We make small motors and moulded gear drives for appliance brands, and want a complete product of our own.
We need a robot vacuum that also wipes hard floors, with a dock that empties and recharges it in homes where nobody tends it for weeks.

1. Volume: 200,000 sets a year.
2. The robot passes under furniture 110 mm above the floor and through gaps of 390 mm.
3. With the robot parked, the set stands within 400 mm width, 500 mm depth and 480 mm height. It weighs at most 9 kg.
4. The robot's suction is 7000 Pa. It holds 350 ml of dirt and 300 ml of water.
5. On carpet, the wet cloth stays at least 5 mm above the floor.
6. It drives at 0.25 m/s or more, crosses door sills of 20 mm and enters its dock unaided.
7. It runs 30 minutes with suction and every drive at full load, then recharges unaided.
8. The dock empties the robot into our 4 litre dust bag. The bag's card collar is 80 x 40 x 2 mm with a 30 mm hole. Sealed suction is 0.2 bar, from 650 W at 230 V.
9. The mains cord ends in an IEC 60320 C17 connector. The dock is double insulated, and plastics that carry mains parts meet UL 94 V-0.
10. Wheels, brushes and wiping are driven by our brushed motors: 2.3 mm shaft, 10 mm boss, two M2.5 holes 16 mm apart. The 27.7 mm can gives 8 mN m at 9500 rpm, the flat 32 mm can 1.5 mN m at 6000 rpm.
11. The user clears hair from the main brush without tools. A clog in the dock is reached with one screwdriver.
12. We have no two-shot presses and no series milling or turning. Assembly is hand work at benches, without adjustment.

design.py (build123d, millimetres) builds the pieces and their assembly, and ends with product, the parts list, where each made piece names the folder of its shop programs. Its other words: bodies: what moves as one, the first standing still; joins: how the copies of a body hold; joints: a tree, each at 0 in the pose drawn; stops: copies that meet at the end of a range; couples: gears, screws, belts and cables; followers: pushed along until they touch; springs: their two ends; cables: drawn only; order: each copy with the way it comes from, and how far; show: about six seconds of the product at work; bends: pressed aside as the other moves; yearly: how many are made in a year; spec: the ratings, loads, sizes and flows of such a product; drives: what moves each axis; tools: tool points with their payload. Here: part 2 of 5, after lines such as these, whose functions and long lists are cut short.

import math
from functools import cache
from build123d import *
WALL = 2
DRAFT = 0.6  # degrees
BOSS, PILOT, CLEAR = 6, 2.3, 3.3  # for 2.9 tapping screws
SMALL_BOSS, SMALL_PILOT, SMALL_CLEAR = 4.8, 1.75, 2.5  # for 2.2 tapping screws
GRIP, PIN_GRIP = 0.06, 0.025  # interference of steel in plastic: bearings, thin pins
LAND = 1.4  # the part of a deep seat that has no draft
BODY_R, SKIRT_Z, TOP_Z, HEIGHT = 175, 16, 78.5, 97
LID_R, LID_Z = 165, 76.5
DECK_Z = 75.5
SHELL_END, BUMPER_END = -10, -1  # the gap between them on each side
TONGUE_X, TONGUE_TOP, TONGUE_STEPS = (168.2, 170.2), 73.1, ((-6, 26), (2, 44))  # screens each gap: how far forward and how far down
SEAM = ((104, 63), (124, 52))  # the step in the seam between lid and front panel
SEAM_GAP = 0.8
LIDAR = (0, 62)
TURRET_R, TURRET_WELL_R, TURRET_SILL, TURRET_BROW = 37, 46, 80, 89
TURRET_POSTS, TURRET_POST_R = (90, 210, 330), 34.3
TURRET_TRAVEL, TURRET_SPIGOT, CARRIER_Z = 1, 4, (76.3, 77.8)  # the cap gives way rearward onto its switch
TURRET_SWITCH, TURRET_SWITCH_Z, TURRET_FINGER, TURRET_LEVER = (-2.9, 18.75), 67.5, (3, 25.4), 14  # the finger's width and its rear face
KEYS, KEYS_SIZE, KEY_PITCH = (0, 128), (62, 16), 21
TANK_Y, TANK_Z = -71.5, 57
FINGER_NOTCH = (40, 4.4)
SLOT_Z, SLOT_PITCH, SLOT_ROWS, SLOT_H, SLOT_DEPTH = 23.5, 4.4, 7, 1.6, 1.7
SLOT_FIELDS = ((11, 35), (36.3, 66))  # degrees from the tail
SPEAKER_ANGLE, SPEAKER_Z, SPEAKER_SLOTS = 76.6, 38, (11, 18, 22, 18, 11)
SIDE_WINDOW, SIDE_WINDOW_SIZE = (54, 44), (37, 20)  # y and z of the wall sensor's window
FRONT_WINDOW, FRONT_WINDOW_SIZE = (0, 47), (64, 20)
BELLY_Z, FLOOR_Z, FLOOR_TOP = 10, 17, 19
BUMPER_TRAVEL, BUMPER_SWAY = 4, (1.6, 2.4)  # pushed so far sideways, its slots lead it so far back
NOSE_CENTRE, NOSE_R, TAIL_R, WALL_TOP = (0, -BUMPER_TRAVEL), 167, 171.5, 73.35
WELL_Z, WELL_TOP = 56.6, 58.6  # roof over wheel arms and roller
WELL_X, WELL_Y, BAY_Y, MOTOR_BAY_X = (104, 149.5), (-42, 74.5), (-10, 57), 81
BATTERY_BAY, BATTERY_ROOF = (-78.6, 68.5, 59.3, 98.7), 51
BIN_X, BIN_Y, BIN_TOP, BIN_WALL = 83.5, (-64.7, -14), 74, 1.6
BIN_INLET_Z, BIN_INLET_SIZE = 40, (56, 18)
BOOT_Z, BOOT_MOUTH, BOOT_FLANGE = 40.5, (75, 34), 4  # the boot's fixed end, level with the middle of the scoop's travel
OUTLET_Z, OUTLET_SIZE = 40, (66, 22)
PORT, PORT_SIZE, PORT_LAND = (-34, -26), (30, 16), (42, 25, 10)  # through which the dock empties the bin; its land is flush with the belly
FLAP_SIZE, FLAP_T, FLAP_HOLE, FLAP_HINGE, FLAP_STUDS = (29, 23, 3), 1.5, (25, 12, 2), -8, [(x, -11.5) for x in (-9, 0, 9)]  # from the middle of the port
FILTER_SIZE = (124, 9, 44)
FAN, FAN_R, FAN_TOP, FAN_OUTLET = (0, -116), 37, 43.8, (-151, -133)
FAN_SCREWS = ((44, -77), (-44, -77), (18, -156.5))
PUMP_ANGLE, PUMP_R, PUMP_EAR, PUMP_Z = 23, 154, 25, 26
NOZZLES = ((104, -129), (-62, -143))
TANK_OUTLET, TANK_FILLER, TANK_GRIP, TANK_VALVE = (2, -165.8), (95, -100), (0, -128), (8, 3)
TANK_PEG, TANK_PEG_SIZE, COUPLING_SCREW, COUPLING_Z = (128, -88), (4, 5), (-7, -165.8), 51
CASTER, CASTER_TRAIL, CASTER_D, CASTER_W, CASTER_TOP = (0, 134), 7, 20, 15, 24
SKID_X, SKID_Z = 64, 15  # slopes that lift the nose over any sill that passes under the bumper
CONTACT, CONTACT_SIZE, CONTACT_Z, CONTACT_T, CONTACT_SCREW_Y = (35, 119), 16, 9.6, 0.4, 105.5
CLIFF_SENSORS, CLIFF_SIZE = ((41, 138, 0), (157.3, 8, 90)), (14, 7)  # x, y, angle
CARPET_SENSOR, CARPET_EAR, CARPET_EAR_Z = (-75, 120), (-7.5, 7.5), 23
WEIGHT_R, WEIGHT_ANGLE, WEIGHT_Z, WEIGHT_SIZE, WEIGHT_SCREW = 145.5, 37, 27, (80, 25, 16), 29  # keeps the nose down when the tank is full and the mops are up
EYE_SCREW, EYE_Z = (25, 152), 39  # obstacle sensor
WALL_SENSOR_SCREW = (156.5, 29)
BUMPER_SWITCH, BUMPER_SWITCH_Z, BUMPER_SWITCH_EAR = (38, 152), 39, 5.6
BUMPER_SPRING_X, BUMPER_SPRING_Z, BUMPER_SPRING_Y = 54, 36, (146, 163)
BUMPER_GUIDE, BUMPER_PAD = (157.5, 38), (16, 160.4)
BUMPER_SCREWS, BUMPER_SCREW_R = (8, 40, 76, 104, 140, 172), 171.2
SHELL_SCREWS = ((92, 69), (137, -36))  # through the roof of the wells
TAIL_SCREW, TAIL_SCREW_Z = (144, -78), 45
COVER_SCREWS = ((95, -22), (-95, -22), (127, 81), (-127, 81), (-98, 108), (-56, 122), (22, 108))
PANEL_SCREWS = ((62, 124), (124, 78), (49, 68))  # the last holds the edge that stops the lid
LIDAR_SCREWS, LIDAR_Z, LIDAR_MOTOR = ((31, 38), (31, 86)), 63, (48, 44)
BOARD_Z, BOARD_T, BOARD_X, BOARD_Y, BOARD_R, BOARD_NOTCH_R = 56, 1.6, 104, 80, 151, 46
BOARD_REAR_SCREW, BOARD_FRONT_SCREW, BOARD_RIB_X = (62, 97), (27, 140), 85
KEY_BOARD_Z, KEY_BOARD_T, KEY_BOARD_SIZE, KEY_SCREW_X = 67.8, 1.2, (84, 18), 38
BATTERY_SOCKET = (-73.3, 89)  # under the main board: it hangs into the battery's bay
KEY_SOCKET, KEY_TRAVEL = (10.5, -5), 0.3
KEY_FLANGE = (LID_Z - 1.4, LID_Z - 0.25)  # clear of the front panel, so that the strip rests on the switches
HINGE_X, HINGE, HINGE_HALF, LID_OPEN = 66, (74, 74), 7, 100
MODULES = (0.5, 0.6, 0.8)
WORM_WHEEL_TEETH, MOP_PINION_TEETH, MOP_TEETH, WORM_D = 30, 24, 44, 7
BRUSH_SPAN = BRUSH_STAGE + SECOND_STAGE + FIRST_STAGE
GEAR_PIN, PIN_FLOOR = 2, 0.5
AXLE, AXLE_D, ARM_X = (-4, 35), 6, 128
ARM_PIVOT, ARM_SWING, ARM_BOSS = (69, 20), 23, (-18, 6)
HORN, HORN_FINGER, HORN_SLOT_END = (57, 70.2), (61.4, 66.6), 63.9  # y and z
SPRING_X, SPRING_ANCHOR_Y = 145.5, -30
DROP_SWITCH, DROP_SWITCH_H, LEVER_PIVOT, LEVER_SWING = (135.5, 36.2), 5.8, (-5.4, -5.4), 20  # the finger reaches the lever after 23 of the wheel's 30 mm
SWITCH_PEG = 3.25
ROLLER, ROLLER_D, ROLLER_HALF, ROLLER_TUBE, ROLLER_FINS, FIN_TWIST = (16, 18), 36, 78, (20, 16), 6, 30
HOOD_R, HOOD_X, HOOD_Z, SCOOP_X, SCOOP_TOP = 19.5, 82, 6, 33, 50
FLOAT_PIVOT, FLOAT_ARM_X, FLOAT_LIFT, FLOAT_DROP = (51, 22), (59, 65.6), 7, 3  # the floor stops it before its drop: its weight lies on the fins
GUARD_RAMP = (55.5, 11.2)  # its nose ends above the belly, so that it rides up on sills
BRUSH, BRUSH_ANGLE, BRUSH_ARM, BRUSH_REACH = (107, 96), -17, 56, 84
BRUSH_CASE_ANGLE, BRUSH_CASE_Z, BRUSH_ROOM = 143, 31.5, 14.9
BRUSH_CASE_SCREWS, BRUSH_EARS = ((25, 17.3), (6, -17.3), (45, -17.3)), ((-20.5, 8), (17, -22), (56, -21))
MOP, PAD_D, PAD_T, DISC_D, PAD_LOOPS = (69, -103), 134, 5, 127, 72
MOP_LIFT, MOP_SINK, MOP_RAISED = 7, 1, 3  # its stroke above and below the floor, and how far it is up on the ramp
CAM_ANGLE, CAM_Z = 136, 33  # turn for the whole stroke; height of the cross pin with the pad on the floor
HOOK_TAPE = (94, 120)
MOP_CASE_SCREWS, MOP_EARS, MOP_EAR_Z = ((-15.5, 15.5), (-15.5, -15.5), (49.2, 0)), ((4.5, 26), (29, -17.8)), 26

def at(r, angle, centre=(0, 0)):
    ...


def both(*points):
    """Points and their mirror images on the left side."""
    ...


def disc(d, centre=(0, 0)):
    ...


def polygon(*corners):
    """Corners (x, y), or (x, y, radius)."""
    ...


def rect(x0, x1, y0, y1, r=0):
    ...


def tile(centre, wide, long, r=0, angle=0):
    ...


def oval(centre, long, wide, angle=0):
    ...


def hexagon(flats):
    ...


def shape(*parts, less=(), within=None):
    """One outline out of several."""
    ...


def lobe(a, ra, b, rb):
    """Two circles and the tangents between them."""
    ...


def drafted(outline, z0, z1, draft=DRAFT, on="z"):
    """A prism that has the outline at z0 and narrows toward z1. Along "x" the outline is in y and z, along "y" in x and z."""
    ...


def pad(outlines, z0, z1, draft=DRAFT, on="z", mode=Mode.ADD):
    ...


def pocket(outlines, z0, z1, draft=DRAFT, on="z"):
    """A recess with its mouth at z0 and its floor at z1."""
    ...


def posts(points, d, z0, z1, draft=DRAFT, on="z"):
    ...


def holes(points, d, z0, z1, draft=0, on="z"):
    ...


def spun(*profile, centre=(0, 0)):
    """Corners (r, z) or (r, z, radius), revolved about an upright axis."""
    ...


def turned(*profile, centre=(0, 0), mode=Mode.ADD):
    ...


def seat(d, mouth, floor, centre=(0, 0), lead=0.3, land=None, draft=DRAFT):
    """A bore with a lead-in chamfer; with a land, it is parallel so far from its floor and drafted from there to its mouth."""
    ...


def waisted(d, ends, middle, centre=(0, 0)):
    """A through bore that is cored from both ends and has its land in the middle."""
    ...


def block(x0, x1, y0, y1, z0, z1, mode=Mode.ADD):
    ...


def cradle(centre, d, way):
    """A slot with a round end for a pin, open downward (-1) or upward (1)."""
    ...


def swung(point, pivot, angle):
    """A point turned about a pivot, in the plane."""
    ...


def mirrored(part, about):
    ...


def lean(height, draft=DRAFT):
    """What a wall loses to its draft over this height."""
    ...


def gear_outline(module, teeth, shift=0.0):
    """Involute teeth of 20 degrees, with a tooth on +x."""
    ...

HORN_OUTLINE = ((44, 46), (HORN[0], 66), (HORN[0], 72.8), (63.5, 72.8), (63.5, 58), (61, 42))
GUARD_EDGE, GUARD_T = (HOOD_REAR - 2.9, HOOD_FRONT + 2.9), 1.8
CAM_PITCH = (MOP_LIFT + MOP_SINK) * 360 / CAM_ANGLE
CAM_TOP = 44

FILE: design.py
@cache
def make_right_mop_gear():
    """Two greased helical ramps lift the spindle by its cross pin; the posts between them drive it.

    Turning backward, the spindle winds the drag spring tight, which then holds it back with 67 N mm or more even when greased; lifting takes 27.
    Turning forward, it unwinds the spring and slips at 12 N mm. The motor's current rises at the top of the stroke, and ends the lift.
    """
    start, sweep_angle = -18, CAM_ANGLE + 36
    helix = lambda r: Edge.make_helix(CAM_PITCH, CAM_PITCH * sweep_angle / 360, r, (0, 0, CAM_Z - MOP_SINK - 1.22 + CAM_PITCH * start / 360))
    ramp = Rot(0, 0, start) * Solid.extrude(Face.make_surface_from_curves(helix(4), helix(9)), (0, 0, -14)) & drafted(disc(30), 30.2, CAM_TOP, 0)
    post = shape(polygon((0, 0), at(14, CAM_ANGLE), at(14, 180)), less=[tile((0, 0), 40, 2.02), tile((0, 0), 40, 2.02, 0, CAM_ANGLE)], within=disc(18))
    with BuildPart() as gear:
        pad(gear_outline(MODULES[2], MOP_TEETH), 27, 32, 0)
        pocket(shape(disc(28.5), less=[disc(17)]), 27, 29.6, 5)
        turned((0, 21.6), (7.2, 21.6), (7.52, 22), (7.52, 26.5), (8.5, 26.5), (8.5, 31), (9.7, 31), (9.55, CAM_TOP), (0, CAM_TOP))
        holes([(0, 0)], 16.9, CAM_TOP, 30.4, DRAFT)
        with PolarLocations(0, 2):
            add(ramp)
            pad(post, 30.2, CAM_TOP - 2.3)
        waisted(10.2, (21.6, CAM_TOP), 28)
    return gear.part


@cache
def make_left_mop_gear():
    return mirrored(make_right_mop_gear(), Plane.YZ)


@cache
def make_cam_cap():
    with BuildPart() as cap:
        turned((7, CAM_TOP - 2), (8.2, CAM_TOP - 2), (8.48, CAM_TOP - 1.6), (8.48, CAM_TOP), (9.55, CAM_TOP), (9.55, CAM_TOP + 1.6), (5, CAM_TOP + 1.6), (5, 46.5), (4.02, 46.5),
               (4.02, 51.1), (3.7, 51.5), (0, 51.5), (0, 50), (2.55, 50), (2.65, CAM_TOP), (7, CAM_TOP))
    return cap.part


SPINDLE_D, SPINDLE_Z, SOCKET_TOP, MAGNET = 10, (10, CAM_Z + 3), 22, (5, 3)


@cache
def make_mop_spindle():
    r, (low, high) = SPINDLE_D / 2, SPINDLE_Z
    with BuildPart() as spindle:
        turned((0, low), (r - 0.4, low), (r, low + 0.8), (r, high - 0.4), (r - 0.4, high), (0, high))
        pocket([rect(-3, 3, side * (SPINDLE_D / 2 - 0.15), side * SPINDLE_D) for side in (1, -1)], low, high, 0)  # flats keep the mould's seams off the drag spring
        pocket(hexagon(6.25), low, SOCKET_TOP - 1)
        holes([(0, 0)], 3.4, SOCKET_TOP - 1, SOCKET_TOP)
        holes([(0, 0)], MAGNET[0], SOCKET_TOP, SOCKET_TOP + MAGNET[1])  # the magnet is moulded in, and magnetised afterwards
        holes([(0, 0)], 3.2, SOCKET_TOP + MAGNET[1], high)
        holes([(0, CAM_Z)], GEAR_PIN - GRIP, -6, 6, on="x")
    return spindle.part


@cache
def make_mop_disc():
    r, top = DISC_D / 2, PAD_T + 3.4
    with BuildPart() as holder:
        turned((0, top), (r - 2, top), (r, top - 1.8), (r, PAD_T), (r - 1.6, PAD_T), (r - 2.2, top - 1.8), (18, top - 1.8), (17.9, 2.5), (16.3, 2.5), (16.2, top - 1.8), (0, top - 1.8))
        pad([Rot(0, 0, 30 * k) * rect(17, r - 1.5, -0.6, 0.6) for k in range(12)], top - 1.8, PAD_T + 0.5, 0)
        pad(shape(disc(DISC_D - 3), less=[disc(HOOK_TAPE[0] - 0.6)]), top - 1.8, PAD_T + 0.5, 0)  # land for the hook tape
        posts([(0, 0)], 8, top, SPINDLE_Z[0] - 0.3, 0)
        pad(hexagon(6.05), SPINDLE_Z[0] - 0.3, SOCKET_TOP - 1.4)
        holes([(0, 0)], 3 - PIN_GRIP, top - 1.8, SOCKET_TOP)  # steel pin for the magnet
        pocket(shape(disc(94), less=[disc(72)]), top, top - 0.6, 0)  # trough under the nozzle
        pocket([oval(at(42, 30 * k + 15), 9, 4, 30 * k + 15) for k in range(12)], top, PAD_T, 0)  # water drips through
    return holder.part


def pad_corners():
    """The looped edge of the pad."""
    return [(*at(PAD_D / 2 + (0.6 if k % 2 else -2), 180 / PAD_LOOPS * k), 1) for k in range(2 * PAD_LOOPS)]


PAD_HOLE = 34.8


@cache
def make_mop_pad():
    with BuildPart() as cloth:
        with BuildSketch():
            Polygon(*[corner[:2] for corner in pad_corners()], align=None)
            fillet(vertices(), pad_corners()[0][2])
            Circle(PAD_HOLE / 2, mode=Mode.SUBTRACT)
        extrude(amount=PAD_T)
    return cloth.part


# ---------------------------------------------------------------- chassis
def tail(r, angle):
    """A point at an angle from the tail, toward the right."""
    return at(r, angle - 90)


def on_brush_case(point):
    along, across = at(point[0], BRUSH_CASE_ANGLE, BRUSH), BRUSH_CASE_ANGLE - 90
    return at(point[1], across, along)


def brush_case_outline(by):
    return shape(lobe(BRUSH, BRUSH_ROOM + 2.2 + by, on_brush_case((BRUSH_SPAN, 0)), BRUSH_ROOM + 2.2 + by), *[disc(SMALL_BOSS + 0.6 + 2 * by, on_brush_case(p)) for p in BRUSH_CASE_SCREWS])


def wells(by=0):
    """Wheel wells and roller bay, open underneath."""
    right = [(WELL_X[0] - by, BAY_Y[0] - by), (WELL_X[0] - by, WELL_Y[0] - by), (WELL_X[1] + by, WELL_Y[0] - by), (WELL_X[1] + by, 63 + by / 4),
             (143 + 0.9 * by, WELL_Y[1] + by), (MOTOR_BAY_X - by, WELL_Y[1] + by), (MOTOR_BAY_X - by, BAY_Y[1] + by)]
    return polygon(*right, *[(-x, y) for x, y in right[::-1]])


def fan_pocket(by):
    r = FAN_R + 0.15 + by
    return shape(disc(2 * r, FAN), rect(-r, r, FAN[1], BIN_Y[0] - 4))


def cliff_outlines(by):
    return [tile((x, y), CLIFF_SIZE[0] + 2 * by, CLIFF_SIZE[1] + 2 * by, 1.5 + by, angle) for x, y, angle in both(*CLIFF_SENSORS)]


def horn_stop():
    """Where the horn meets the roof of the well when the wheel has dropped."""
    a, b = (swung(p, ARM_PIVOT, ARM_SWING) for p in HORN_OUTLINE[1:3])
    return min(b[0] + (a[0] - b[0]) * (b[1] - z) / (b[1] - a[1]) for z in (WELL_TOP, a[1]))


def pillars(points, top, small=False):
    """Screw bosses on the chassis floor; tall ones are cored from below."""
    posts(points, (SMALL_BOSS if small else BOSS) + 2 * lean(top - FLOOR_TOP) * (top > 30), FLOOR_TOP, top)
    holes(points, SMALL_PILOT if small else PILOT, top, max(top - 8.5, FLOOR_Z + 1))
    if top > 36:
        holes(points, 3, FLOOR_Z, top - 10.5, DRAFT)


PUMP_SCREWS = [at(side * PUMP_EAR, PUMP_ANGLE, tail(PUMP_R, PUMP_ANGLE)) for side in (1, -1)]
WEIGHT = at(WEIGHT_R, 90 + WEIGHT_ANGLE, NOSE_CENTRE)
WEIGHT_SCREWS = [at(side * WEIGHT_SCREW, WEIGHT_ANGLE, WEIGHT) for side in (1, -1)]
MOP_SCREWS = both(*[(MOP[0] + x, MOP[1] + y) for x, y in MOP_EARS])
ARM_RIBS = (ARM_X + ARM_BOSS[0] - 1.6, ARM_X + ARM_BOSS[1] + 1.6)
FLOAT_RIB = FLOAT_ARM_X[1] + 1.6
SPEAKER_R = 163.5
CARPET_SCREW = (CARPET_SENSOR[0] + CARPET_EAR[0], CARPET_SENSOR[1] + CARPET_EAR[1])
SENSOR_SCREWS = [WALL_SENSOR_SCREW, *both((BUMPER_SWITCH[0], BUMPER_SWITCH[1] - BUMPER_SWITCH_EAR))]
PIVOTS = ((ARM_RIBS[0], -1, 1.4, ARM_PIVOT, 4), (ARM_RIBS[1], 1, 1.4, ARM_PIVOT, 4), (FLOAT_RIB, 1, 1.8, FLOAT_PIVOT, 3))  # rib, the way and length that the pin sticks out, axis, pin
PIVOT_SCREWS = both(*[(rib + way * (out + 2.1), y - 1, z - d / 2 - 0.1) for rib, way, out, (y, z), d in PIVOTS])
GATE_RIB = ((PORT[0] + PORT_LAND[0] / 2 + 5, PORT[1]), 12, 2.4)
BOOT_NOTCH = (BOOT_MOUTH[0] / 2 + 1.7, BOOT_Z - BOOT_MOUTH[1] / 2 - 1.1)


def port_land(by):
    return tile(PORT, PORT_LAND[0] + 2 * by, PORT_LAND[1] + 2 * by, PORT_LAND[2] + by)


def switch_pegs(centre):
    return [(centre[0] + side * SWITCH_PEG, centre[1]) for side in (1, -1)]

@cache
def make_chassis():
    x0, x1, y0, y1 = BATTERY_BAY
    dome = lambda side, by: rect(side * (WELL_X[0] + 1 - by), side * (ARM_X + 1 + by), AXLE[0] - 30 - by, AXLE[0] + 30 + by, 2 + by)
    with BuildPart() as chassis:
        pad(shape(disc(2 * NOSE_R, NOSE_CENTRE), shape(disc(2 * TAIL_R), within=rect(-200, 200, -200, SHELL_END - 9))), FLOOR_Z, FLOOR_TOP, 0)
        pad(shape(disc(2 * NOSE_R, NOSE_CENTRE), less=[disc(2 * NOSE_R - 5.2, NOSE_CENTRE)], within=rect(-200, 200, SHELL_END - 7, 200)), FLOOR_TOP, WALL_TOP)
        pad(shape(disc(2 * TAIL_R), less=[disc(2 * TAIL_R - 3.4)], within=rect(-200, 200, -200, -60)), FLOOR_TOP, FLOOR_TOP + 3, 0)
        pocket(rect(-62, 62, 140, 180), WALL_TOP, 30)  # for the obstacle sensor, springs and switches
        pocket(rect(WELL_X[1], 180, SIDE_WINDOW[0] - 31, SIDE_WINDOW[0]), WALL_TOP, 35)  # for the wall sensor
        pocket([rect(side * 140, side * 180, 42, 65) for side in (1, -1)], WALL_TOP, FLOOR_TOP)  # the wells' walls take over here

        # wells and bays, open underneath
        pad(wells(WALL), FLOOR_TOP, WELL_TOP)
        pad([dome(side, WALL) for side in (1, -1)], WELL_Z, WALL_TOP)
        pad(rect(x0 - WALL, x1 + WALL, y0 - WALL, y1 + WALL, 3), FLOOR_TOP, BATTERY_ROOF + WALL)
        pad(rect(-BIN_X - 4.3, BIN_X + 4.3, BIN_Y[0] - 4.3, BAY_Y[0], 1), FLOOR_TOP, WALL_TOP)
        posts([CASTER], 46.6, FLOOR_TOP, CASTER_TOP + WALL)
        posts([CASTER], 12, CASTER_TOP + WALL, 36)
        pocket(wells(), FLOOR_Z, WELL_Z)
        pocket([dome(side, 0) for side in (1, -1)], WELL_Z, WALL_TOP - WALL)
        pocket(rect(x0, x1, y0, y1, 1), FLOOR_Z, BATTERY_ROOF)
        pocket(rect(-BIN_X - 2.1, BIN_X + 2.1, BIN_Y[0] - 2.3, BIN_Y[1] + 2, 2), WALL_TOP, FLOOR_TOP)
        guides = [tile(p, 3.4, 2.2) for p in both((BIN_X + 1.35, -50), (BIN_X + 1.35, -28))] + [tile(p, 2.2, 3.3) for p in both((60, BIN_Y[1] + 1.2))]
        pad(guides, FLOOR_TOP, WALL_TOP - 6)  # guide the bin
        pad(rect(x0 - 1, -x1 + 0.2, 76, 78), BATTERY_ROOF, 30)  # keeps the pack off its plug
        holes([CASTER], 42.6, FLOOR_Z, CASTER_TOP, DRAFT)
        seat(8.1, CASTER_TOP, 36, CASTER)

        # ribs with open slots for the pivots, each closed by the collar of a screw
        for side in (1, -1):
            for rib, way, out, (y, z), d in PIVOTS:
                wall = WELL_Y[1] if rib > MOTOR_BAY_X else BAY_Y[1]
                pad(rect(side * rib - 1.4, side * rib + 1.4, y - 4.5, wall + 1), WELL_Z, z - d / 2 - 0.1)
        for x, y, z in PIVOT_SCREWS:
            posts([(x, y)], BOSS + 0.6, WELL_Z, z)
            holes([(x, y)], PILOT, z, z + 10)
            holes([(x, y)], 3, WELL_TOP, z + 12, DRAFT)
        for side in (1, -1):
            for rib, way, out, pivot, d in PIVOTS:
                play = 0.15 if pivot == ARM_PIVOT else 0.3
                pocket(cradle(pivot, d + play, -1), side * (rib - way * 2), side * (rib + way * (out + play)), 0, "x")

        # openings in the roof
        pocket([rect(side * (MOTOR_BAY_X + 3), side * (WELL_X[1] - 1.2), horn_stop(), HORN_SLOT_END, 1) for side in (1, -1)], WELL_TOP, WELL_Z, 0)
        pocket(rect(-WELL_X[0] + 2.4, -37, ROLLER[0] - 21, ROLLER[0] + 21, 2), WELL_TOP, WELL_Z, 0)  # roller motor
        holes([LIDAR_MOTOR], 26, WELL_TOP, WELL_Z)
        pocket(tile(BATTERY_SOCKET, 9.8, 15, 1), BATTERY_ROOF + WALL, BATTERY_ROOF, 0)  # for the battery's socket
        holes(both(*SHELL_SCREWS), CLEAR, WELL_TOP, WELL_Z)

        # air way: boot, bin, fan, grille
        pocket(rect(-BOOT_NOTCH[0], BOOT_NOTCH[0], BIN_Y[1], BAY_Y[0] + 1.5), WALL_TOP, BOOT_NOTCH[1])
        pad(shape(fan_pocket(WALL), less=[fan_pocket(0)]), FLOOR_TOP, FAN_TOP + 0.2)
        pocket(rect(-36, 36, BIN_Y[0] - 6, BIN_Y[0]), WALL_TOP, OUTLET_Z - OUTLET_SIZE[1] / 2)
        pocket(rect(-48, -4, FAN_OUTLET[0] - 0.3, FAN_OUTLET[1] + 0.3), FAN_TOP + 0.2, FLOOR_TOP)
        pocket(tile((FAN_R + 1.2, -87), 4, 2.8), FAN_TOP + 0.2, FAN_TOP - 2.7)  # the fan's lead fills this notch
        pad(rect(-109, -39, -130.2, -128), FLOOR_TOP, TANK_Z - 2.4)
        pad(rect(-27, -25, -168, -153), FLOOR_TOP, 40)
        pad([port_land(0), tile(*GATE_RIB)], FLOOR_Z, BELLY_Z)
        pocket(port_land(-WALL), FLOOR_TOP, BELLY_Z + WALL)
        pocket(tile(PORT, *PORT_SIZE, 3), BELLY_Z, BELLY_Z + WALL, 0)

        # seats of the drives
        holes(both(MOP), 20.3, FLOOR_TOP, FLOOR_Z)
        pocket(brush_case_outline(0.3), FLOOR_TOP, FLOOR_Z, 0)
        pillars([on_brush_case(p) for p in BRUSH_EARS], BRUSH_CASE_Z - WALL)
        pillars(MOP_SCREWS, MOP_EAR_Z)
        pillars(PUMP_SCREWS, PUMP_Z, True)
        pillars([COUPLING_SCREW], COUPLING_Z, True)
        pillars(FAN_SCREWS, FAN_TOP + 0.2, True)
        posts(WEIGHT_SCREWS, 7.4, FLOOR_TOP, WEIGHT_Z)
        holes(WEIGHT_SCREWS, 2.8, WEIGHT_Z, FLOOR_Z)
        posts(NOZZLES, 3.6, FLOOR_TOP, 26)
        holes(NOZZLES, 1.5, FLOOR_Z, 26)
        for side in (1, -1):
            peg, shoulder = (side * SPRING_X, SPRING_ANCHOR_Y - 1.75), HORN[1] - 1
            pad(shape(disc(3.7, peg), tile((peg[0], peg[1] - 4), 1.4, 8)), WELL_TOP, shoulder)
            posts([peg], 3.45, shoulder, WALL_TOP)  # takes the wheel spring's hook, which the upper shell keeps on
        posts([peg for switch in both(DROP_SWITCH) for peg in switch_pegs(switch)], 1.9, WELL_TOP, WELL_TOP + 5, 0)
        posts(switch_pegs(TURRET_SWITCH), 3.6, WELL_TOP, TURRET_SWITCH_Z)
        posts(switch_pegs(TURRET_SWITCH), 1.9, TURRET_SWITCH_Z, TURRET_SWITCH_Z + 5, 0)

        # boards, lidar and sensors
        pillars(both(BOARD_FRONT_SCREW), BOARD_Z)
        for points, foot, top in ((both(BOARD_REAR_SCREW), BATTERY_ROOF, BOARD_Z), (both(LIDAR_SCREWS[1]), BATTERY_ROOF, LIDAR_Z), (both(LIDAR_SCREWS[0]), WELL_Z, LIDAR_Z)):
            posts(points, SMALL_BOSS, foot + WALL, top)
            holes(points, SMALL_PILOT, top, foot)
        posts(both(BOARD_REAR_SCREW), SMALL_BOSS - 0.4, BATTERY_ROOF, BATTERY_ROOF - 1.4, 5)  # keep these screws off the pack
        holes(both(BOARD_REAR_SCREW), SMALL_PILOT, BATTERY_ROOF, BATTERY_ROOF - 0.4)
        pad([rect(x - 0.9, x + 0.9, WELL_Y[1] + 1, BOARD_Y + 3) for x in (BOARD_RIB_X, -BOARD_RIB_X)], FLOOR_TOP, BOARD_Z - 0.1, 0.5)  # back the board under its outer sockets
        pad([tile((x, y - BUMPER_SWITCH_EAR / 2), 4, 2.8) for x, y in both(BUMPER_SWITCH)], FLOOR_TOP, BUMPER_SWITCH_Z)  # joins the two bosses of each barrier
        pillars(SENSOR_SCREWS + both(EYE_SCREW), EYE_Z, True)
        pillars(both(BUMPER_SWITCH), BUMPER_SWITCH_Z, True)
        pad(cliff_outlines(1.4), FLOOR_TOP, FLOOR_TOP + 1, 0)
        pocket(cliff_outlines(0.1), FLOOR_TOP + 1, FLOOR_Z, 0)
        posts([CARPET_SENSOR], 15.6, FLOOR_TOP, FLOOR_TOP + 3)
        seat(12.3, FLOOR_TOP + 3, FLOOR_Z, CARPET_SENSOR)
        pillars([CARPET_SCREW], CARPET_EAR_Z, True)
        speaker = Pos(*tail(SPEAKER_R, SPEAKER_ANGLE)) * Rot(0, 0, SPEAKER_ANGLE)
        pad(speaker * rect(-13, 13, -lean(SPEAKER_Z - FLOOR_TOP), 2.4), FLOOR_TOP, SPEAKER_Z + 13)
        pad([speaker * tile((x, -2), 1.4, 5) for x in (7, -7)], FLOOR_TOP, SPEAKER_Z - 12.6)

        # bumper: spring cradles and guide pins
        for x in (BUMPER_SPRING_X, -BUMPER_SPRING_X):
            back = BUMPER_SPRING_Y[0] + lean(BUMPER_SPRING_Z - FLOOR_TOP)
            pad(shape(rect(x - 5, x + 5, back - 2, back + 6), less=[rect(x - 3.2, x + 3.2, back, back + 7)]), FLOOR_TOP, BUMPER_SPRING_Z + 4)
            pad(rect(x - 0.7, x + 0.7, back - 1, back + 6), FLOOR_TOP, BUMPER_SPRING_Z - 3.1)
        pad([disc(7, p) for p in both(BUMPER_GUIDE)] + [tile(p, 8, 2.4) for p in both(BUMPER_PAD)], FLOOR_Z, SKIRT_Z + 0.15, 0)
        posts(both(BUMPER_GUIDE), 4, FLOOR_Z, SKIRT_Z - 2, 0)

        # charging contacts
        for x, y in both(CONTACT):
            pad(shape(tile((x, y), CONTACT_SIZE - 2, CONTACT_SIZE - 2, 2), less=[tile((x, y), CONTACT_SIZE - 5, CONTACT_SIZE - 5, 0.5)]), FLOOR_Z, CONTACT_Z + CONTACT_T)
        for points, d, pilot, top in ((both((CONTACT[0], CONTACT_SCREW_Y)), SMALL_BOSS, SMALL_PILOT, 24), (list(COVER_SCREWS), BOSS, PILOT, 26)):
            posts(points, d, FLOOR_TOP, top)
            holes(points, pilot, FLOOR_Z, top)
        holes(both((CONTACT[0] + 7, CONTACT_SCREW_Y)), 3.4, FLOOR_TOP, FLOOR_Z)

        # wells for the screws of the upper shell
        posts(both(TAIL_SCREW), 11, FLOOR_TOP, TAIL_SCREW_Z)
        holes(both(TAIL_SCREW), 7.4, FLOOR_Z, TAIL_SCREW_Z - WALL, DRAFT)
        holes(both(TAIL_SCREW), CLEAR, TAIL_SCREW_Z, TAIL_SCREW_Z - WALL)
    return chassis.part


def nose_ring(wide, *profile):
    return spun(*profile, centre=(0, -7)) & drafted(rect(-wide, wide, 100, 200), BELLY_Z, FLOOR_Z, 0)


def under_skid():
    return nose_ring(SKID_X, (151, BELLY_Z), (161, BELLY_Z), (161, SKID_Z + 0.5))


@cache
def make_bottom_cover():
    inside = BELLY_Z + WALL
    plan = shape(disc(320, (0, -7)), within=rect(-WELL_X[1], WELL_X[1], -34, 200), less=[rect(side * (WELL_X[0] + 0.2), side * 200, -60, 62) for side in (1, -1)])
    with BuildPart() as cover:
        pad(plan, BELLY_Z, inside, 0)
        pad(shape(disc(320, (0, -7)), less=[disc(316.6, (0, -7))], within=rect(-142, 142, 75, 200)), inside, FLOOR_Z)
        add(nose_ring(SKID_X + 1.6, (150.4, inside), (159, inside), (159, FLOOR_Z - 0.3)))
        add(under_skid(), mode=Mode.SUBTRACT)
        pad(rect(-WELL_X[0], WELL_X[0], -34, -32.4), inside, FLOOR_Z)
        pad([rect(x - 0.7, x + 0.7, 64, 94) for x in (-50, 0, 50)], inside, inside + 0.8, 0)  # under the battery
        posts(COVER_SCREWS, 10, inside, FLOOR_Z)
        holes(COVER_SCREWS, 6.6, BELLY_Z, FLOOR_Z - WALL, DRAFT)
        holes(COVER_SCREWS, CLEAR, FLOOR_Z - WALL, FLOOR_Z)
        pocket([rect(-WELL_X[0] + 2.6, HOOD_X + 10.5, GUARD_EDGE[0] - 2, GUARD_EDGE[1] + 1.5, 3), rect(-HOOD_X - 2, HOOD_X + 7, ROLLER[0], GUARD_RAMP[0] + 1.3, 3)], BELLY_Z, FLOOR_Z, 0)
        pocket([port_land(0.3), tile(GATE_RIB[0], GATE_RIB[1] + 0.6, GATE_RIB[2] + 0.6), disc(42.6, CASTER), disc(14.4, BRUSH), disc(12.6, CARPET_SENSOR)], BELLY_Z, FLOOR_Z, 0)
        pocket([tile((x, y - 0.4), CONTACT_SIZE + 1, CONTACT_SIZE + 2, 1) for x, y in both(CONTACT)] + cliff_outlines(0.9)[:2], BELLY_Z, FLOOR_Z, 0)
        pocket(brush_case_outline(0.5), FLOOR_Z, inside, 0)
        holes([on_brush_case(p) for p in BRUSH_CASE_SCREWS], 5, BELLY_Z, inside)
    return cover.part


@cache
def make_charging_plate():
    """Face, riser and flange of a stamped contact; the flange lies under the chassis floor."""
    half, t = CONTACT_SIZE / 2, CONTACT_T
    end = CONTACT_SCREW_Y - CONTACT[1] - 3.5
    section = polygon((half, CONTACT_Z), (half, CONTACT_Z + t), (-half + t, CONTACT_Z + t, 2 * t), (-half + t, FLOOR_Z, 3 * t), (end, FLOOR_Z), (end, FLOOR_Z - t), (-half, FLOOR_Z - t, 2 * t), (-half, CONTACT_Z, 3 * t))
    with BuildPart() as plate:
        pad(section, -half + 1, half - 1, 0, "x")
        holes([(0, CONTACT_SCREW_Y - CONTACT[1])], SMALL_CLEAR, FLOOR_Z - 1, FLOOR_Z)
    return plate.part


@cache
def make_counterweight():
    long, wide, high = WEIGHT_SIZE
    with BuildPart() as weight:
        block(-long / 2, long / 2, -wide / 2, wide / 2, 0, high)
        holes(both((WEIGHT_SCREW, 0)), 4, 0, high)
    return weight.part


@cache
def make_fan_cover():
    low, top = FAN_TOP + 0.2, TANK_Z - 2.4
    face = BIN_Y[0] - 2.3
    with BuildPart() as cover:
        pad(fan_pocket(1.8), low, top)
        pad([lobe(p, 2.9, (0.85 * p[0], FAN[1] + 0.85 * (p[1] - FAN[1])), 4) for p in FAN_SCREWS], low, low + 1.8, 0)
        pocket(shape(fan_pocket(0), rect(-30, 30, -80, face)), low, top - 1.8)
        block(-35.4, 35.4, BIN_Y[0] - 4.2, face - 1, top - 1.8, top)
        pad(rect(-35.4, 35.4, face - 1.5, face), top - 1.8, WALL_TOP - 6, 0.5)  # closes the notch above the outlet
        posts([at(24, a, FAN) for a in (30, 150, 270)], 3.2, top - 1.8, FAN_TOP + 2.2)  # press the fan down through its gasket
        holes(FAN_SCREWS, SMALL_CLEAR, low, low + 1.8)
    return cover.part


def flat_part(outline, thickness):
    with BuildPart() as cut:
        pad(outline, 0, thickness, 0)
    return cut.part


GASKET_T = 3.2
FAN_GASKET = (56, 40)
BIN_GASKET = (OUTLET_SIZE[0] + 18, OUTLET_SIZE[1] + 11, 4), (OUTLET_SIZE[0] + 4, OUTLET_SIZE[1] + 3, 3)


@cache
def make_fan_gasket():
    return flat_part(shape(disc(FAN_GASKET[0]), less=[disc(FAN_GASKET[1])]), GASKET_T)


@cache
def make_bin_gasket():
    return flat_part(shape(tile((0, 0), *BIN_GASKET[0]), less=[tile((0, 0), *BIN_GASKET[1])]), GASKET_T)


def flap_outline(by=0):
    """About the middle of the port: the leaf, and behind it the strip with the studs."""
    wide, long, r = FLAP_SIZE
    return tile((0, FLAP_HOLE[1] / 2 + 2 - long / 2), wide + 2 * by, long + 2 * by, r + by)


@cache
def make_bin_flap():
    """Buttoned into the bin's floor, on which its leaf presses; the robot's fan sucks it tighter, and the dock's blower bends it open at its groove."""
    tip, head = FLAP_HOLE[1] / 2 + 2, FLAP_T + BIN_WALL
    section = polygon((tip - FLAP_SIZE[1], 0), (tip, 0), (tip, FLAP_T + 0.4), (FLAP_HINGE + 1, FLAP_T), (FLAP_HINGE + 0.5, 1.05), (FLAP_HINGE - 0.5, 1.05), (FLAP_HINGE - 1, FLAP_T), (tip - FLAP_SIZE[1], FLAP_T))
    with BuildPart() as flap:
        add(drafted(section, -20, 20, 0, "x") & drafted(flap_outline(), 0, 3, 0))
        for stud in FLAP_STUDS:
            turned((0, FLAP_T), (1.3, FLAP_T), (1.3, head), (1.9, head), (1.9, head + 0.5), (0.8, head + 2.4), (0, head + 2.4), centre=stud)
    return flap.part


# ---------------------------------------------------------------- dust bin, 350 ml
BIN_CATCH_X, BIN_CATCH_Z = 70, BIN_TOP - 12


def bin_outline(inset):
    return rect(-BIN_X + inset, BIN_X - inset, BIN_Y[0] + inset, BIN_Y[1] - inset, max(5 - inset, 1))


FILTER_Y, FILTER_TOP = BIN_Y[0] + BIN_WALL + 2.85, FLOOR_TOP + BIN_WALL + FILTER_SIZE[2]
FILTER_GASKET = (FILTER_SIZE[0], FILTER_SIZE[2], 1), (FILTER_SIZE[0] - 8, FILTER_SIZE[2] - 8, 1)


@cache
def make_filter_gasket():
    return flat_part(shape(tile((0, 0), *FILTER_GASKET[0]), less=[tile((0, 0), *FILTER_GASKET[1])]), GASKET_T)


def catch_windows():
    return [rect(x - 4.2, x + 4.2, BIN_CATCH_Z - 2.4, BIN_CATCH_Z + 0.7) for x in (BIN_CATCH_X, -BIN_CATCH_X)]


@cache
def make_bin():
    floor = FLOOR_TOP + BIN_WALL
    with BuildPart() as box:
        pad(bin_outline(0), BIN_TOP, FLOOR_TOP)
        pocket(bin_outline(BIN_WALL), BIN_TOP, floor)
        for side in (1, -1):  # channels for the filter
            x, front = FILTER_SIZE[0] / 2 + 0.2, FILTER_Y + FILTER_SIZE[1] + 0.05
            channel = polygon(*[(side * u, v) for u, v in ((x, BIN_Y[0] + 1.3), (x + 1.9, BIN_Y[0] + 1.3), (x + 1.9, front + 1.9), (x - 4, front + 1.9), (x - 4, front), (x, front))])
            pad(channel, floor, floor + 40)
        pad(shape(Pos(*PORT) * flap_outline(BIN_WALL + 0.3), within=bin_outline(1)), floor, floor + FLAP_T, 0)  # recess for the flap
        pocket(Pos(*PORT) * flap_outline(0.3), FLOOR_TOP, FLOOR_TOP + FLAP_T, 0)
        pocket([tile(PORT, *FLAP_HOLE), *[Pos(*PORT) * disc(2.6, stud) for stud in FLAP_STUDS]], FLOOR_TOP, floor + FLAP_T, 0)
        pocket(tile((0, BIN_INLET_Z), *BIN_INLET_SIZE, 3), BIN_Y[1] + 1, BIN_Y[1] - 3, 0, "y")
        pocket(tile((0, OUTLET_Z), *OUTLET_SIZE, 3), BIN_Y[0] - 1, BIN_Y[0] + 3, 0, "y")
        for y, way in zip(BIN_Y, (1, -1)):
            pocket(catch_windows(), y - way, y + way * 3, 0, "y")
    return box.part


BIN_GRIP, BIN_GRIP_SIZE, BIN_GRIP_DEPTH, BIN_HANDLE_W = (0, -33.5), (56, 29), 13, 12


def bin_grip(by):
    return tile(BIN_GRIP, BIN_GRIP_SIZE[0] + 2 * by, BIN_GRIP_SIZE[1] + 2 * by, 5 + by)


@cache
def make_bin_handle():
    """Roofs the front of the lid's pocket; the fingertips hook under it."""
    front = BIN_GRIP[1] + BIN_GRIP_SIZE[1] / 2
    with BuildPart() as handle:
        pad(shape(bin_grip(-0.1), within=rect(-50, 50, front - BIN_HANDLE_W, front)), BIN_TOP, BIN_TOP + BIN_WALL, 0)
        pad(tile((0, front - BIN_HANDLE_W + 0.8), BIN_GRIP_SIZE[0] - 4, 1.6), BIN_TOP, BIN_TOP - 1.5, 0)
    return handle.part


@cache
def make_bin_lid():
    with BuildPart() as lid:
        pad(bin_outline(0), BIN_TOP, BIN_TOP + BIN_WALL, 0)
        pad(shape(bin_outline(BIN_WALL + 0.1), less=[bin_outline(BIN_WALL + 1.4)]), BIN_TOP, BIN_TOP - 2, 0)
        pad(bin_grip(BIN_WALL), BIN_TOP, BIN_TOP - BIN_WALL, 0)
        pad(bin_grip(0.1), BIN_TOP, BIN_TOP - BIN_GRIP_DEPTH)
        pocket(bin_grip(0), BIN_TOP + BIN_WALL, BIN_TOP, 0)
        pocket(bin_grip(-1.5), BIN_TOP, BIN_TOP - BIN_GRIP_DEPTH + BIN_WALL)
        front = FILTER_Y + FILTER_SIZE[1] - lean(FILTER_SIZE[2])
        finger = polygon((FILTER_Y + 1, BIN_TOP), (FILTER_Y + 1.2, FILTER_TOP + 0.3), (front, FILTER_TOP + 0.3), (front + 0.05, FILTER_TOP - 2), (front + 1.2, FILTER_TOP - 4), (front + 3, FILTER_TOP - 4), (front + 3.2, BIN_TOP))
        for x in (40, -40):  # keep the filter down and wedge it against its gasket
            add(drafted(finger, x - 1, x + 1, 0, "x") & drafted(rect(x - 0.7, x + 0.7, *BIN_Y), BIN_TOP, FLOOR_TOP))
        for y, way in zip(BIN_Y, (1, -1)):
            face = y + way * (BIN_WALL + 0.2)
            hook = polygon((face, BIN_TOP - 1), (face, BIN_CATCH_Z + 0.6), (face - way * 0.7, BIN_CATCH_Z + 0.6), (face - way * 0.7, BIN_CATCH_Z - 0.6), (face + way * 0.2, BIN_CATCH_Z - 2.6), (face + way * 1.05, BIN_CATCH_Z - 2.6), (face + way * 1.15, BIN_TOP - 1))
            for x in (BIN_CATCH_X, -BIN_CATCH_X):  # square barbs carry the bin by its lid; a pinch through the windows frees each pair
                pad(hook, x - 4, x + 4, 0, "x")
    return lid.part


# ---------------------------------------------------------------- robot: skin
def skin_r(z):
    return BODY_R - lean(z - SKIRT_Z)


def skin(wall=0, low=SKIRT_Z):
    """The drum with the raised rim round its top; with a wall, the room inside it."""
    if not wall:
        return spun((0, low), (skin_r(low), low), (skin_r(TOP_Z), TOP_Z, 1.2), (171.5, TOP_Z, 1), (168, DECK_Z, 1), (0, DECK_Z))
    return spun((0, low), (skin_r(low) - wall, low), (skin_r(TOP_Z) - wall, TOP_Z - wall - 0.6), (171.7, TOP_Z - wall - 0.6), (168.8, DECK_Z - wall), (0, DECK_Z - wall))


def band(outer, inner, top=70):
    """What lies between two depths under the skin."""
    return spun((skin_r(20) - outer, 20), (skin_r(top) - outer, top), (skin_r(top) - inner, top), (skin_r(20) - inner, 20))


def slot_field(side, field):
    a, b = (tail(BODY_R, angle)[0] for angle in field)
    return [oval((side * (a + b) / 2, SLOT_Z + SLOT_PITCH * k), b - a, SLOT_H) for k in range(SLOT_ROWS)]


def speaker_slots():
    return [oval((tail(BODY_R, SPEAKER_ANGLE)[1], SPEAKER_Z + SLOT_PITCH * (k - 2)), long, SLOT_H + 0.2) for k, long in enumerate(SPEAKER_SLOTS)]


def shell_body(wall):
    """The drum less the step that the tank lies on."""
    with BuildPart() as body:
        add(skin(wall, SKIRT_Z - bool(wall)))
        pocket(rect(-200, 200, -200, TANK_Y + 0.4 + wall), TOP_Z + 1, TANK_Z - wall)
    return body.part


DECK_R = 159.5
TURRET_SCREWS = [at(TURRET_POST_R, a, LIDAR) for a in TURRET_POSTS]
KEY_SCREWS = both((KEY_SCREW_X, KEYS[1]))
PANEL_BOSS_Z = 71


@cache
def make_upper_shell():
    under = DECK_Z - WALL
    with BuildPart() as shell:
        add(shell_body(0))
        add(shell_body(WALL), mode=Mode.SUBTRACT)
        add(band(WALL - 0.5, WALL + 0.8, LID_Z) & drafted(rect(-200, 200, -200, -65), TOP_Z, 0) & shell_body(1))  # backs the grooves
        pocket(shape(rect(-200, 200, SHELL_END, 200), less=[disc(2 * (DECK_R - BUMPER_SWAY[0]), NOSE_CENTRE)]), SKIRT_Z, TOP_Z + 1, 0)  # the bumper's place
        for side in (1, -1):
            inner, outer = (side * x for x in TONGUE_X)
            add(drafted(rect(inner, side * 173.6, SHELL_END - 2.4, SHELL_END), TOP_Z - 1, TONGUE_STEPS[0][1]) & shell_body(0.6))
            for end, low in TONGUE_STEPS:
                pad(rect(inner, outer, SHELL_END - 2, end), TONGUE_TOP, low, 0.5)

        # grilles: the inner left field lets the air out, the others are blind
        groove = band(-5, SLOT_DEPTH)
        for side, field in ((1, SLOT_FIELDS[0]), (1, SLOT_FIELDS[1]), (-1, SLOT_FIELDS[1])):
            add([drafted(slot, -180, -60, 0, "y") & groove for slot in slot_field(side, field)], mode=Mode.SUBTRACT)
        pocket(slot_field(-1, SLOT_FIELDS[0]), -180, -130, 0, "y")
        pocket(speaker_slots(), 180, 160, 0, "x")

        # collar of the turret
        holes([LIDAR], 80, DECK_Z, under)
        turned((31.2, TURRET_SILL - WALL), (37, TURRET_SILL - WALL), (39.6, under), (42.6, under), (42.6, DECK_Z), (41.8, 77.4), (38.4, 78.6), (TURRET_R + 0.3, TURRET_SILL), (31.2, TURRET_SILL), centre=LIDAR)
        slots = [oval((x, y - TURRET_TRAVEL / 2), TURRET_SPIGOT + 0.2 + TURRET_TRAVEL, TURRET_SPIGOT + 0.2, 90) for x, y in TURRET_SCREWS]
        pocket([*slots, tile(at(31.5, TURRET_POSTS[0], LIDAR), TURRET_SPIGOT + 0.2, 3.6)], TURRET_SILL, TURRET_SILL - WALL, 0)  # the front slot runs out

        # under the lid and the front panel
        pocket(rect(-BIN_X - 2, BIN_X + 2, BIN_Y[0] - 2.6, BIN_Y[1] + 2, 3), DECK_Z, under, 0)
        pocket(oval(KEYS, KEYS_SIZE[0] + 4.6, KEYS_SIZE[1] + 4.6), DECK_Z, KEY_FLANGE[0] - KEY_TRAVEL - 0.2, 0)  # this ledge takes a hard push
        pocket(oval(KEYS, KEYS_SIZE[0] - 2, KEYS_SIZE[1] - 2), DECK_Z, under, 0)
        posts(KEY_SCREWS, SMALL_BOSS, under, KEY_BOARD_Z + KEY_BOARD_T)
        holes(KEY_SCREWS, SMALL_PILOT, KEY_BOARD_Z + KEY_BOARD_T, DECK_Z)
        posts(both(*PANEL_SCREWS), 8.6, under, PANEL_BOSS_Z - 1.5)
        holes(both(*PANEL_SCREWS), SMALL_BOSS + 0.4, DECK_Z, PANEL_BOSS_Z, DRAFT)
        holes(both(*PANEL_SCREWS), SMALL_CLEAR, PANEL_BOSS_Z, PANEL_BOSS_Z - 1.5)
        for x in (HINGE_X, -HINGE_X):
            pad(tile((x, HINGE[0]), 2 * HINGE_HALF + 11.2, 7, 1), under, HINGE[1] - 3.2, 0)
            pocket(cradle(HINGE, 3.2, 1), x - HINGE_HALF - 3.9, x + HINGE_HALF + 3.9, 0, "x")
            pocket(shape(tile((x, HINGE[0] - 5.5), 2 * HINGE_HALF + 0.6, 20), rect(x - HINGE_HALF - 3.6, x + HINGE_HALF + 3.6, 46, SEAM[0][1] + 1)), DECK_Z, HINGE[1] - 3.2, 0)
        for points, top, foot in ((both(*SHELL_SCREWS), under, WELL_TOP), (both(TAIL_SCREW), TANK_Z - WALL, TAIL_SCREW_Z)):
            posts(points, BOSS + 0.2, top, foot)
            holes(points, PILOT, foot, top, 0.5)
        posts(both((DROP_SWITCH[0], DROP_SWITCH[1] + 1.5)), 2.6, under, WELL_TOP + DROP_SWITCH_H + 0.2)  # keep the drop switches on their pegs
        pad(rect(-BOOT_NOTCH[0] + 0.5, BOOT_NOTCH[0] - 0.5, BIN_Y[1] + 1.7, BIN_Y[1] + 3.5), under, BOOT_Z + BOOT_MOUTH[1] / 2 + 1.2)  # backs the top of the boot's flange
        for peg in both(TANK_PEG):
            r, high = TANK_PEG_SIZE[0] / 2, TANK_Z + TANK_PEG_SIZE[1]
            turned((0, TANK_Z), (r, TANK_Z), (r - 0.05, high - 1), (r - 0.8, high), (0, high), centre=peg)
        holes([TANK_OUTLET], TANK_VALVE[0] + 3.4, TANK_Z, TANK_Z - WALL)
    return shell.part


def top_outline(way):
    """The top disc ahead of the seam (1) or behind it (-1)."""
    (x0, y0), (x1, y1) = SEAM
    gap = way * SEAM_GAP / 2
    seam = [(x0 + gap / 4, y0 + gap, 10), (x1 + gap / 4, y1 + gap, 10), (180, y1 + gap), (180, way * 180)]
    return shape(disc(2 * LID_R), within=polygon(*seam, *[(-c[0], *c[1:]) for c in seam[::-1]]))


def top_plate(way):
    turned((0, LID_Z), (LID_R, LID_Z), (LID_R, TOP_Z, 0.8), (0, TOP_Z))
    pad(shape(top_outline(way), shape(disc(350), less=[disc(2 * LID_R - 2)], within=rect(-180, 180, SEAM[1][1] + way * SEAM_GAP / 2, way * 180))), LID_Z, TOP_Z, 0, mode=Mode.INTERSECT)
    turned((0, LID_Z), (TURRET_WELL_R - 2.4, LID_Z), (TURRET_WELL_R - 2.4, LID_Z + 1), (TURRET_WELL_R, TOP_Z), (0, TOP_Z), centre=LIDAR, mode=Mode.SUBTRACT)


LID_FEET = ((110, -50), (120, 20))


@cache
def make_lid():
    with BuildPart() as lid:
        top_plate(-1)
        posts(both(*LID_FEET), 2.4, LID_Z, DECK_Z, 0)
        pad([rect(x - 5, x + 5, 46.8, 47.8) for x in (HINGE_X, -HINGE_X)], LID_Z, LID_Z - 1, 0)  # locate the hinges
    return lid.part


@cache
def make_front_panel():
    with BuildPart() as panel:
        top_plate(1)
        pocket(oval(KEYS, KEYS_SIZE[0] + 0.5, KEYS_SIZE[1] + 0.5), TOP_Z, LID_Z, 0)
        posts(both(*PANEL_SCREWS), SMALL_BOSS, LID_Z, PANEL_BOSS_Z)
        holes(both(*PANEL_SCREWS), SMALL_PILOT, PANEL_BOSS_Z, LID_Z + 0.3)
        pad([tile((x + dx, HINGE[0]), 2, 3) for x in (HINGE_X, -HINGE_X) for dx in (HINGE_HALF + 2.3, -HINGE_HALF - 2.3)], LID_Z, HINGE[1] + 1.6, 0)  # keep the hinge pins down
    return panel.part

@cache
def make_lid_hinge():
    """A gooseneck that reaches round the front panel's edge and stops on it."""
    edge = (SEAM[0][1] + SEAM_GAP / 2 - HINGE[0], LID_Z - HINGE[1])
    arm = math.degrees(math.atan2(edge[1], edge[0]) + math.asin(1.5 / math.hypot(*edge))) + LID_OPEN
    sector = polygon(HINGE, (HINGE[0] - 10, LID_Z), (HINGE[0] - 30, LID_Z), at(40, 225, HINGE), at(30, arm, HINGE))
    neck = shape(shape(disc(30.8, HINGE), less=[disc(24.6, HINGE)], within=sector), lobe(HINGE, 1.5, at(13.6, arm, HINGE), 1.5), disc(4.2, HINGE))
    with BuildPart() as hinge:
        for side in (1, -1):
            pad(neck, 0, side * HINGE_HALF, on="x")
            pad(rect(48, HINGE[0] - 12.4, LID_Z - 2, LID_Z), 0, side * (HINGE_HALF + 3), on="x")  # foot
            posts([HINGE], 3.14, 0, side * (HINGE_HALF + 3.6), on="x")
    return hinge.part


@cache
def make_key_strip():
    with BuildPart() as strip:
        pad(oval((0, 0), *KEYS_SIZE), KEY_FLANGE[1], TOP_Z - 0.1, 0)
        fillet(strip.edges().group_by(Axis.Z)[-1], 0.4)
        pad(oval((0, 0), KEYS_SIZE[0] + 3.6, KEYS_SIZE[1] + 3.6), *KEY_FLANGE, 0)
        pocket(oval((0, 0), KEYS_SIZE[0] - 2.6, KEYS_SIZE[1] - 2.6), KEY_FLANGE[0], TOP_Z - 1.4, 0)
        posts([(KEY_PITCH * k, 0) for k in (-1, 0, 1)], 2, TOP_Z - 1.4, KEY_BOARD_Z + KEY_BOARD_T + 4.3)  # plungers
        holes(both((KEY_PITCH / 2, 0)), 1.2, TOP_Z, TOP_Z - 0.5)  # dots between the keys
    return strip.part


@cache
def make_turret_cap():
    with BuildPart() as cap:
        turned((0, HEIGHT), (TURRET_R - 0.2, HEIGHT, 1.4), (TURRET_R, TURRET_BROW), (TURRET_R - 1.8, TURRET_BROW), (TURRET_R - 1.9, HEIGHT - WALL), (0, HEIGHT - WALL))
        legs = [Rot(0, 0, a) * rect(TURRET_POST_R - 2.5, TURRET_POST_R + 2.5, -2.6, 2.6, 0.8) for a in TURRET_POSTS]
        pad(legs, TURRET_BROW, TURRET_SILL)
        pad([Rot(0, 0, a) * rect(TURRET_POST_R - 2.6, TURRET_POST_R + 1.5, -2.7, 2.7, 0.8) for a in TURRET_POSTS], HEIGHT - WALL, TURRET_BROW)
        holes([at(TURRET_POST_R, a) for a in TURRET_POSTS], SMALL_PILOT, TURRET_SILL, HEIGHT - WALL - 1, 0.5)
    return cap.part


@cache
def make_turret_carrier():
    """Screwed to the cap's legs through the slots of the collar; its finger works the turret's switch."""
    low, high = CARRIER_Z
    legs, (wide, rear) = [at(TURRET_POST_R, a) for a in TURRET_POSTS], (TURRET_FINGER[0], TURRET_FINGER[1] - LIDAR[1])
    with BuildPart() as carrier:
        pad(shape(disc(71.8), *[disc(TURRET_SPIGOT + 0.4, p) for p in legs], less=[disc(62.8)]), low, high)
        posts(legs, TURRET_SPIGOT, high, TURRET_SILL)
        holes(legs, SMALL_CLEAR - 0.2, low, TURRET_SILL)
        pad(rect(-wide / 2, wide / 2, rear, rear + 4), low, low + 0.5, 0)
        pad(rect(-wide / 2, wide / 2, rear, rear + 4), low, LIDAR_Z + 10)
        pad(rect(-wide / 2 + 0.1, wide / 2 - 0.1, rear + 0.05, rear + 1.45), LIDAR_Z + 10, TURRET_SWITCH_Z + 2.5)
    return carrier.part


def side_window(by):
    return oval(SIDE_WINDOW, SIDE_WINDOW_SIZE[0] + 2 * by, SIDE_WINDOW_SIZE[1] + 2 * by)


def front_window(by):
    return oval(FRONT_WINDOW, FRONT_WINDOW_SIZE[0] + 2 * by, FRONT_WINDOW_SIZE[1] + 2 * by)


BUMPER_BOSSES = [at(BUMPER_SCREW_R, a) for a in BUMPER_SCREWS]
BUMPER_BOSS_TOP = SKIRT_Z + 7
BUMPER_LANES = ((35, 59), (128, 134.2), (166.6, 176))  # from x to x: the ceiling is flat over the bosses


@cache
def make_bumper():
    with BuildPart() as bumper:
        add(skin())
        add(skin(WALL, SKIRT_Z - 1), mode=Mode.SUBTRACT)
        holes([(0, 0)], 2 * DECK_R + 1, DECK_Z - 3, TOP_Z)
        block(-200, 200, -200, BUMPER_END, 0, HEIGHT, Mode.SUBTRACT)
        pocket(side_window(0), 180, 150, 0, "x")
        pocket(front_window(0), 180, 150, 0, "y")
        # inside
        room = skin(1, SKIRT_Z)
        lanes = [drafted(rect(side * a, side * b, BUMPER_END, 180), DECK_Z - WALL, TOP_Z, 0) for a, b in BUMPER_LANES for side in (1, -1)]
        add([lane & room & band(1, 6.4, TOP_Z) for lane in lanes])
        pad([shape(disc(SMALL_BOSS, p), tile((p[0], p[1] + 4), SMALL_BOSS, 8), within=disc(2 * BODY_R - 2)) for p in BUMPER_BOSSES], BUMPER_BOSS_TOP, SKIRT_Z)
        holes(BUMPER_BOSSES, SMALL_PILOT, SKIRT_Z, BUMPER_BOSS_TOP - 1.2)
        for x in (1, -1):
            spring = (x * BUMPER_SPRING_X, BUMPER_SPRING_Z)
            add(drafted(disc(7, spring), BUMPER_SPRING_Y[1], 170, 0, "y") & room)
            posts([spring], 3.2, BUMPER_SPRING_Y[1], BUMPER_SPRING_Y[1] - 4, on="y")
            vane = tile((x * BUMPER_SWITCH[0], BUMPER_SWITCH_Z + 5.5), 1.6, 3)
            add(drafted(vane, 172, BUMPER_SWITCH[1] + 1.5, on="y") & room)  # breaks the beam of the bumper switch
    return bumper.part


@cache
def make_bumper_rim():
    """Closes the bumper under the chassis. Its two V-shaped slots centre and stop it, and lead it back onto the barriers when it is hit at a flank."""
    r, (sway, back) = 2.1, BUMPER_SWAY
    slant = math.atan2(sway, back)
    right = [(sway + r, back - r * math.tan(slant / 2), r), (sway + r, BUMPER_TRAVEL + r, r)]
    slot = polygon((0, -r / math.sin(slant), r), *right, *[(-x, y, radius) for x, y, radius in right[::-1]])
    with BuildPart() as rim:
        pad(shape(disc(2 * BODY_R - 1.6), less=[disc(326, (0, -2.4))], within=rect(-200, 200, BUMPER_END, 200)), SKIRT_Z - WALL, SKIRT_Z, 0)
        pad([tile((x, y + BUMPER_TRAVEL / 2), 12.4, 13.4, 4.5) for x, y in both(BUMPER_GUIDE)], SKIRT_Z - WALL, SKIRT_Z, 0)
        pocket([Pos(*pin) * slot for pin in both(BUMPER_GUIDE)], SKIRT_Z, SKIRT_Z - WALL, 0)
        pocket(Pos(0, BUMPER_TRAVEL) * brush_case_outline(0.3 + sway), SKIRT_Z, SKIRT_Z - WALL, 0)
        holes(BUMPER_BOSSES, SMALL_CLEAR, SKIRT_Z, SKIRT_Z - WALL)
    return rim.part


def pane(window, on):
    with BuildPart() as glass:
        add(drafted(window(-0.1), 150, 180, 0, on) & band(0, WALL + 0.5))
        add(drafted(window(2), 150, 180, 0, on) & band(WALL, WALL + 1.2))  # flange
        add(drafted(window(-1.6), 150, 180, 0, on) & band(1.6, 5), mode=Mode.SUBTRACT)
    return glass.part


@cache
def make_side_window():
    return pane(side_window, "x")


@cache
def make_front_window():
    return pane(front_window, "y")


# ---------------------------------------------------------------- water tank, 300 ml
TANK_SEAM, TANK_WALL = TANK_Z + 1.6, 1.7


def tank_outline(inset):
    return shape(disc(2 * (skin_r(TANK_SEAM) - inset)), within=rect(-200, 200, -200, TANK_Y - inset))


def finger_notch(by):
    return shape(disc(2 * (LID_R + 0.6 + FINGER_NOTCH[1] + by)), less=[disc(2 * (LID_R - 3 - by))], within=rect(-FINGER_NOTCH[0] / 2 - by, FINGER_NOTCH[0] / 2 + by, -200, -100))


@cache
def make_tank():
    grip = lambda by: oval(TANK_GRIP, 60 + 2 * by, 18 + 2 * by)
    with BuildPart() as room:
        add(skin(TANK_WALL, TANK_Z))
        pad(rect(-200, 200, -200, TANK_Y - TANK_WALL), TANK_Z, TOP_Z, mode=Mode.INTERSECT)
        pocket(finger_notch(1.2), TOP_Z, DECK_Z - 3 - TANK_WALL)
        pocket(grip(TANK_WALL), DECK_Z, DECK_Z - 10 - TANK_WALL, 2)
    with BuildPart() as tank:
        add(skin(0, TANK_SEAM))
        pad(rect(-200, 200, -200, TANK_Y), TANK_SEAM, TOP_Z, mode=Mode.INTERSECT)
        add(room.part, mode=Mode.SUBTRACT)
        pocket(finger_notch(0), TOP_Z, DECK_Z - 3)
        pocket(grip(0), DECK_Z, DECK_Z - 10, 2)  # for the fingers, with the thumb on the rear wall
        posts([TANK_FILLER], 19, DECK_Z - TANK_WALL, DECK_Z - 4.5, 0)  # filler neck
        seat(16, DECK_Z, DECK_Z - 4.5, TANK_FILLER)
    return tank.part


@cache
def make_tank_floor():
    with BuildPart() as floor:
        pad(tank_outline(0), TANK_Z, TANK_SEAM, 0)
        pad(shape(tank_outline(TANK_WALL + 0.15), less=[tank_outline(TANK_WALL + 1.35)]), TANK_SEAM, TANK_SEAM + 1.5, 0)  # locates the tank for welding
        peg_d, peg_h = TANK_PEG_SIZE
        posts(both(TANK_PEG), peg_d + 3.4, TANK_SEAM, TANK_Z + peg_h + 2)  # sockets for the shell's pegs
        for peg in both(TANK_PEG):
            seat(peg_d + 0.2, TANK_Z, TANK_Z + peg_h + 0.4, peg, 0.6, LAND)
        posts([TANK_OUTLET], TANK_VALVE[0] + 2.8, TANK_Z, TANK_Z - TANK_VALVE[1], 0)  # seat of the valve
        seat(TANK_VALVE[0] - 0.3, TANK_Z - TANK_VALVE[1], TANK_Z, TANK_OUTLET)
        holes([TANK_OUTLET], 5.4, TANK_SEAM, TANK_Z)
    return floor.part


@cache
def make_tank_coupling():
    """Its probe opens the tank's valve, its spigot takes the pump's hose."""
    low, top = COUPLING_Z - 6, TANK_Z + 1
    with BuildPart() as coupling:
        pad(lobe(TANK_OUTLET, 3.4, COUPLING_SCREW, 2.6), COUPLING_Z, COUPLING_Z + 1.6, 0)
        turned((0, low), (1.5, low), (1.8, low + 1), (1.86, COUPLING_Z), (1.86, COUPLING_Z + 1.6), (1.8, top - 1.2), (1.3, top), (0, top), centre=TANK_OUTLET)
        holes([TANK_OUTLET], 1.5, low, top)
        holes([COUPLING_SCREW], SMALL_CLEAR, COUPLING_Z, COUPLING_Z + 1.6)
    return coupling.part


@cache
def make_tank_plug():
    """Closes the filler; its pinhole lets air in."""
    with BuildPart() as plug:
        turned((0, 0.9), (10.5, 0.9), (10.5, 0), (8.3, 0), (8.3, -4), (7.6, -4.8), (6.5, -4.8), (6.6, -0.5), (0, -0.5))
        pad(lobe((8, 0), 3, (15, 0), 3), 0, 0.9, 0)  # tab
        holes([(0, 0)], 1.3, 0.9, -0.5)
    return plug.part


# ---------------------------------------------------------------- boards
def board_outline():
    return shape(disc(2 * BOARD_R, NOSE_CENTRE), within=rect(-BOARD_X, BOARD_X, BOARD_Y, 200, 2), less=[disc(2 * BOARD_NOTCH_R, LIDAR)])
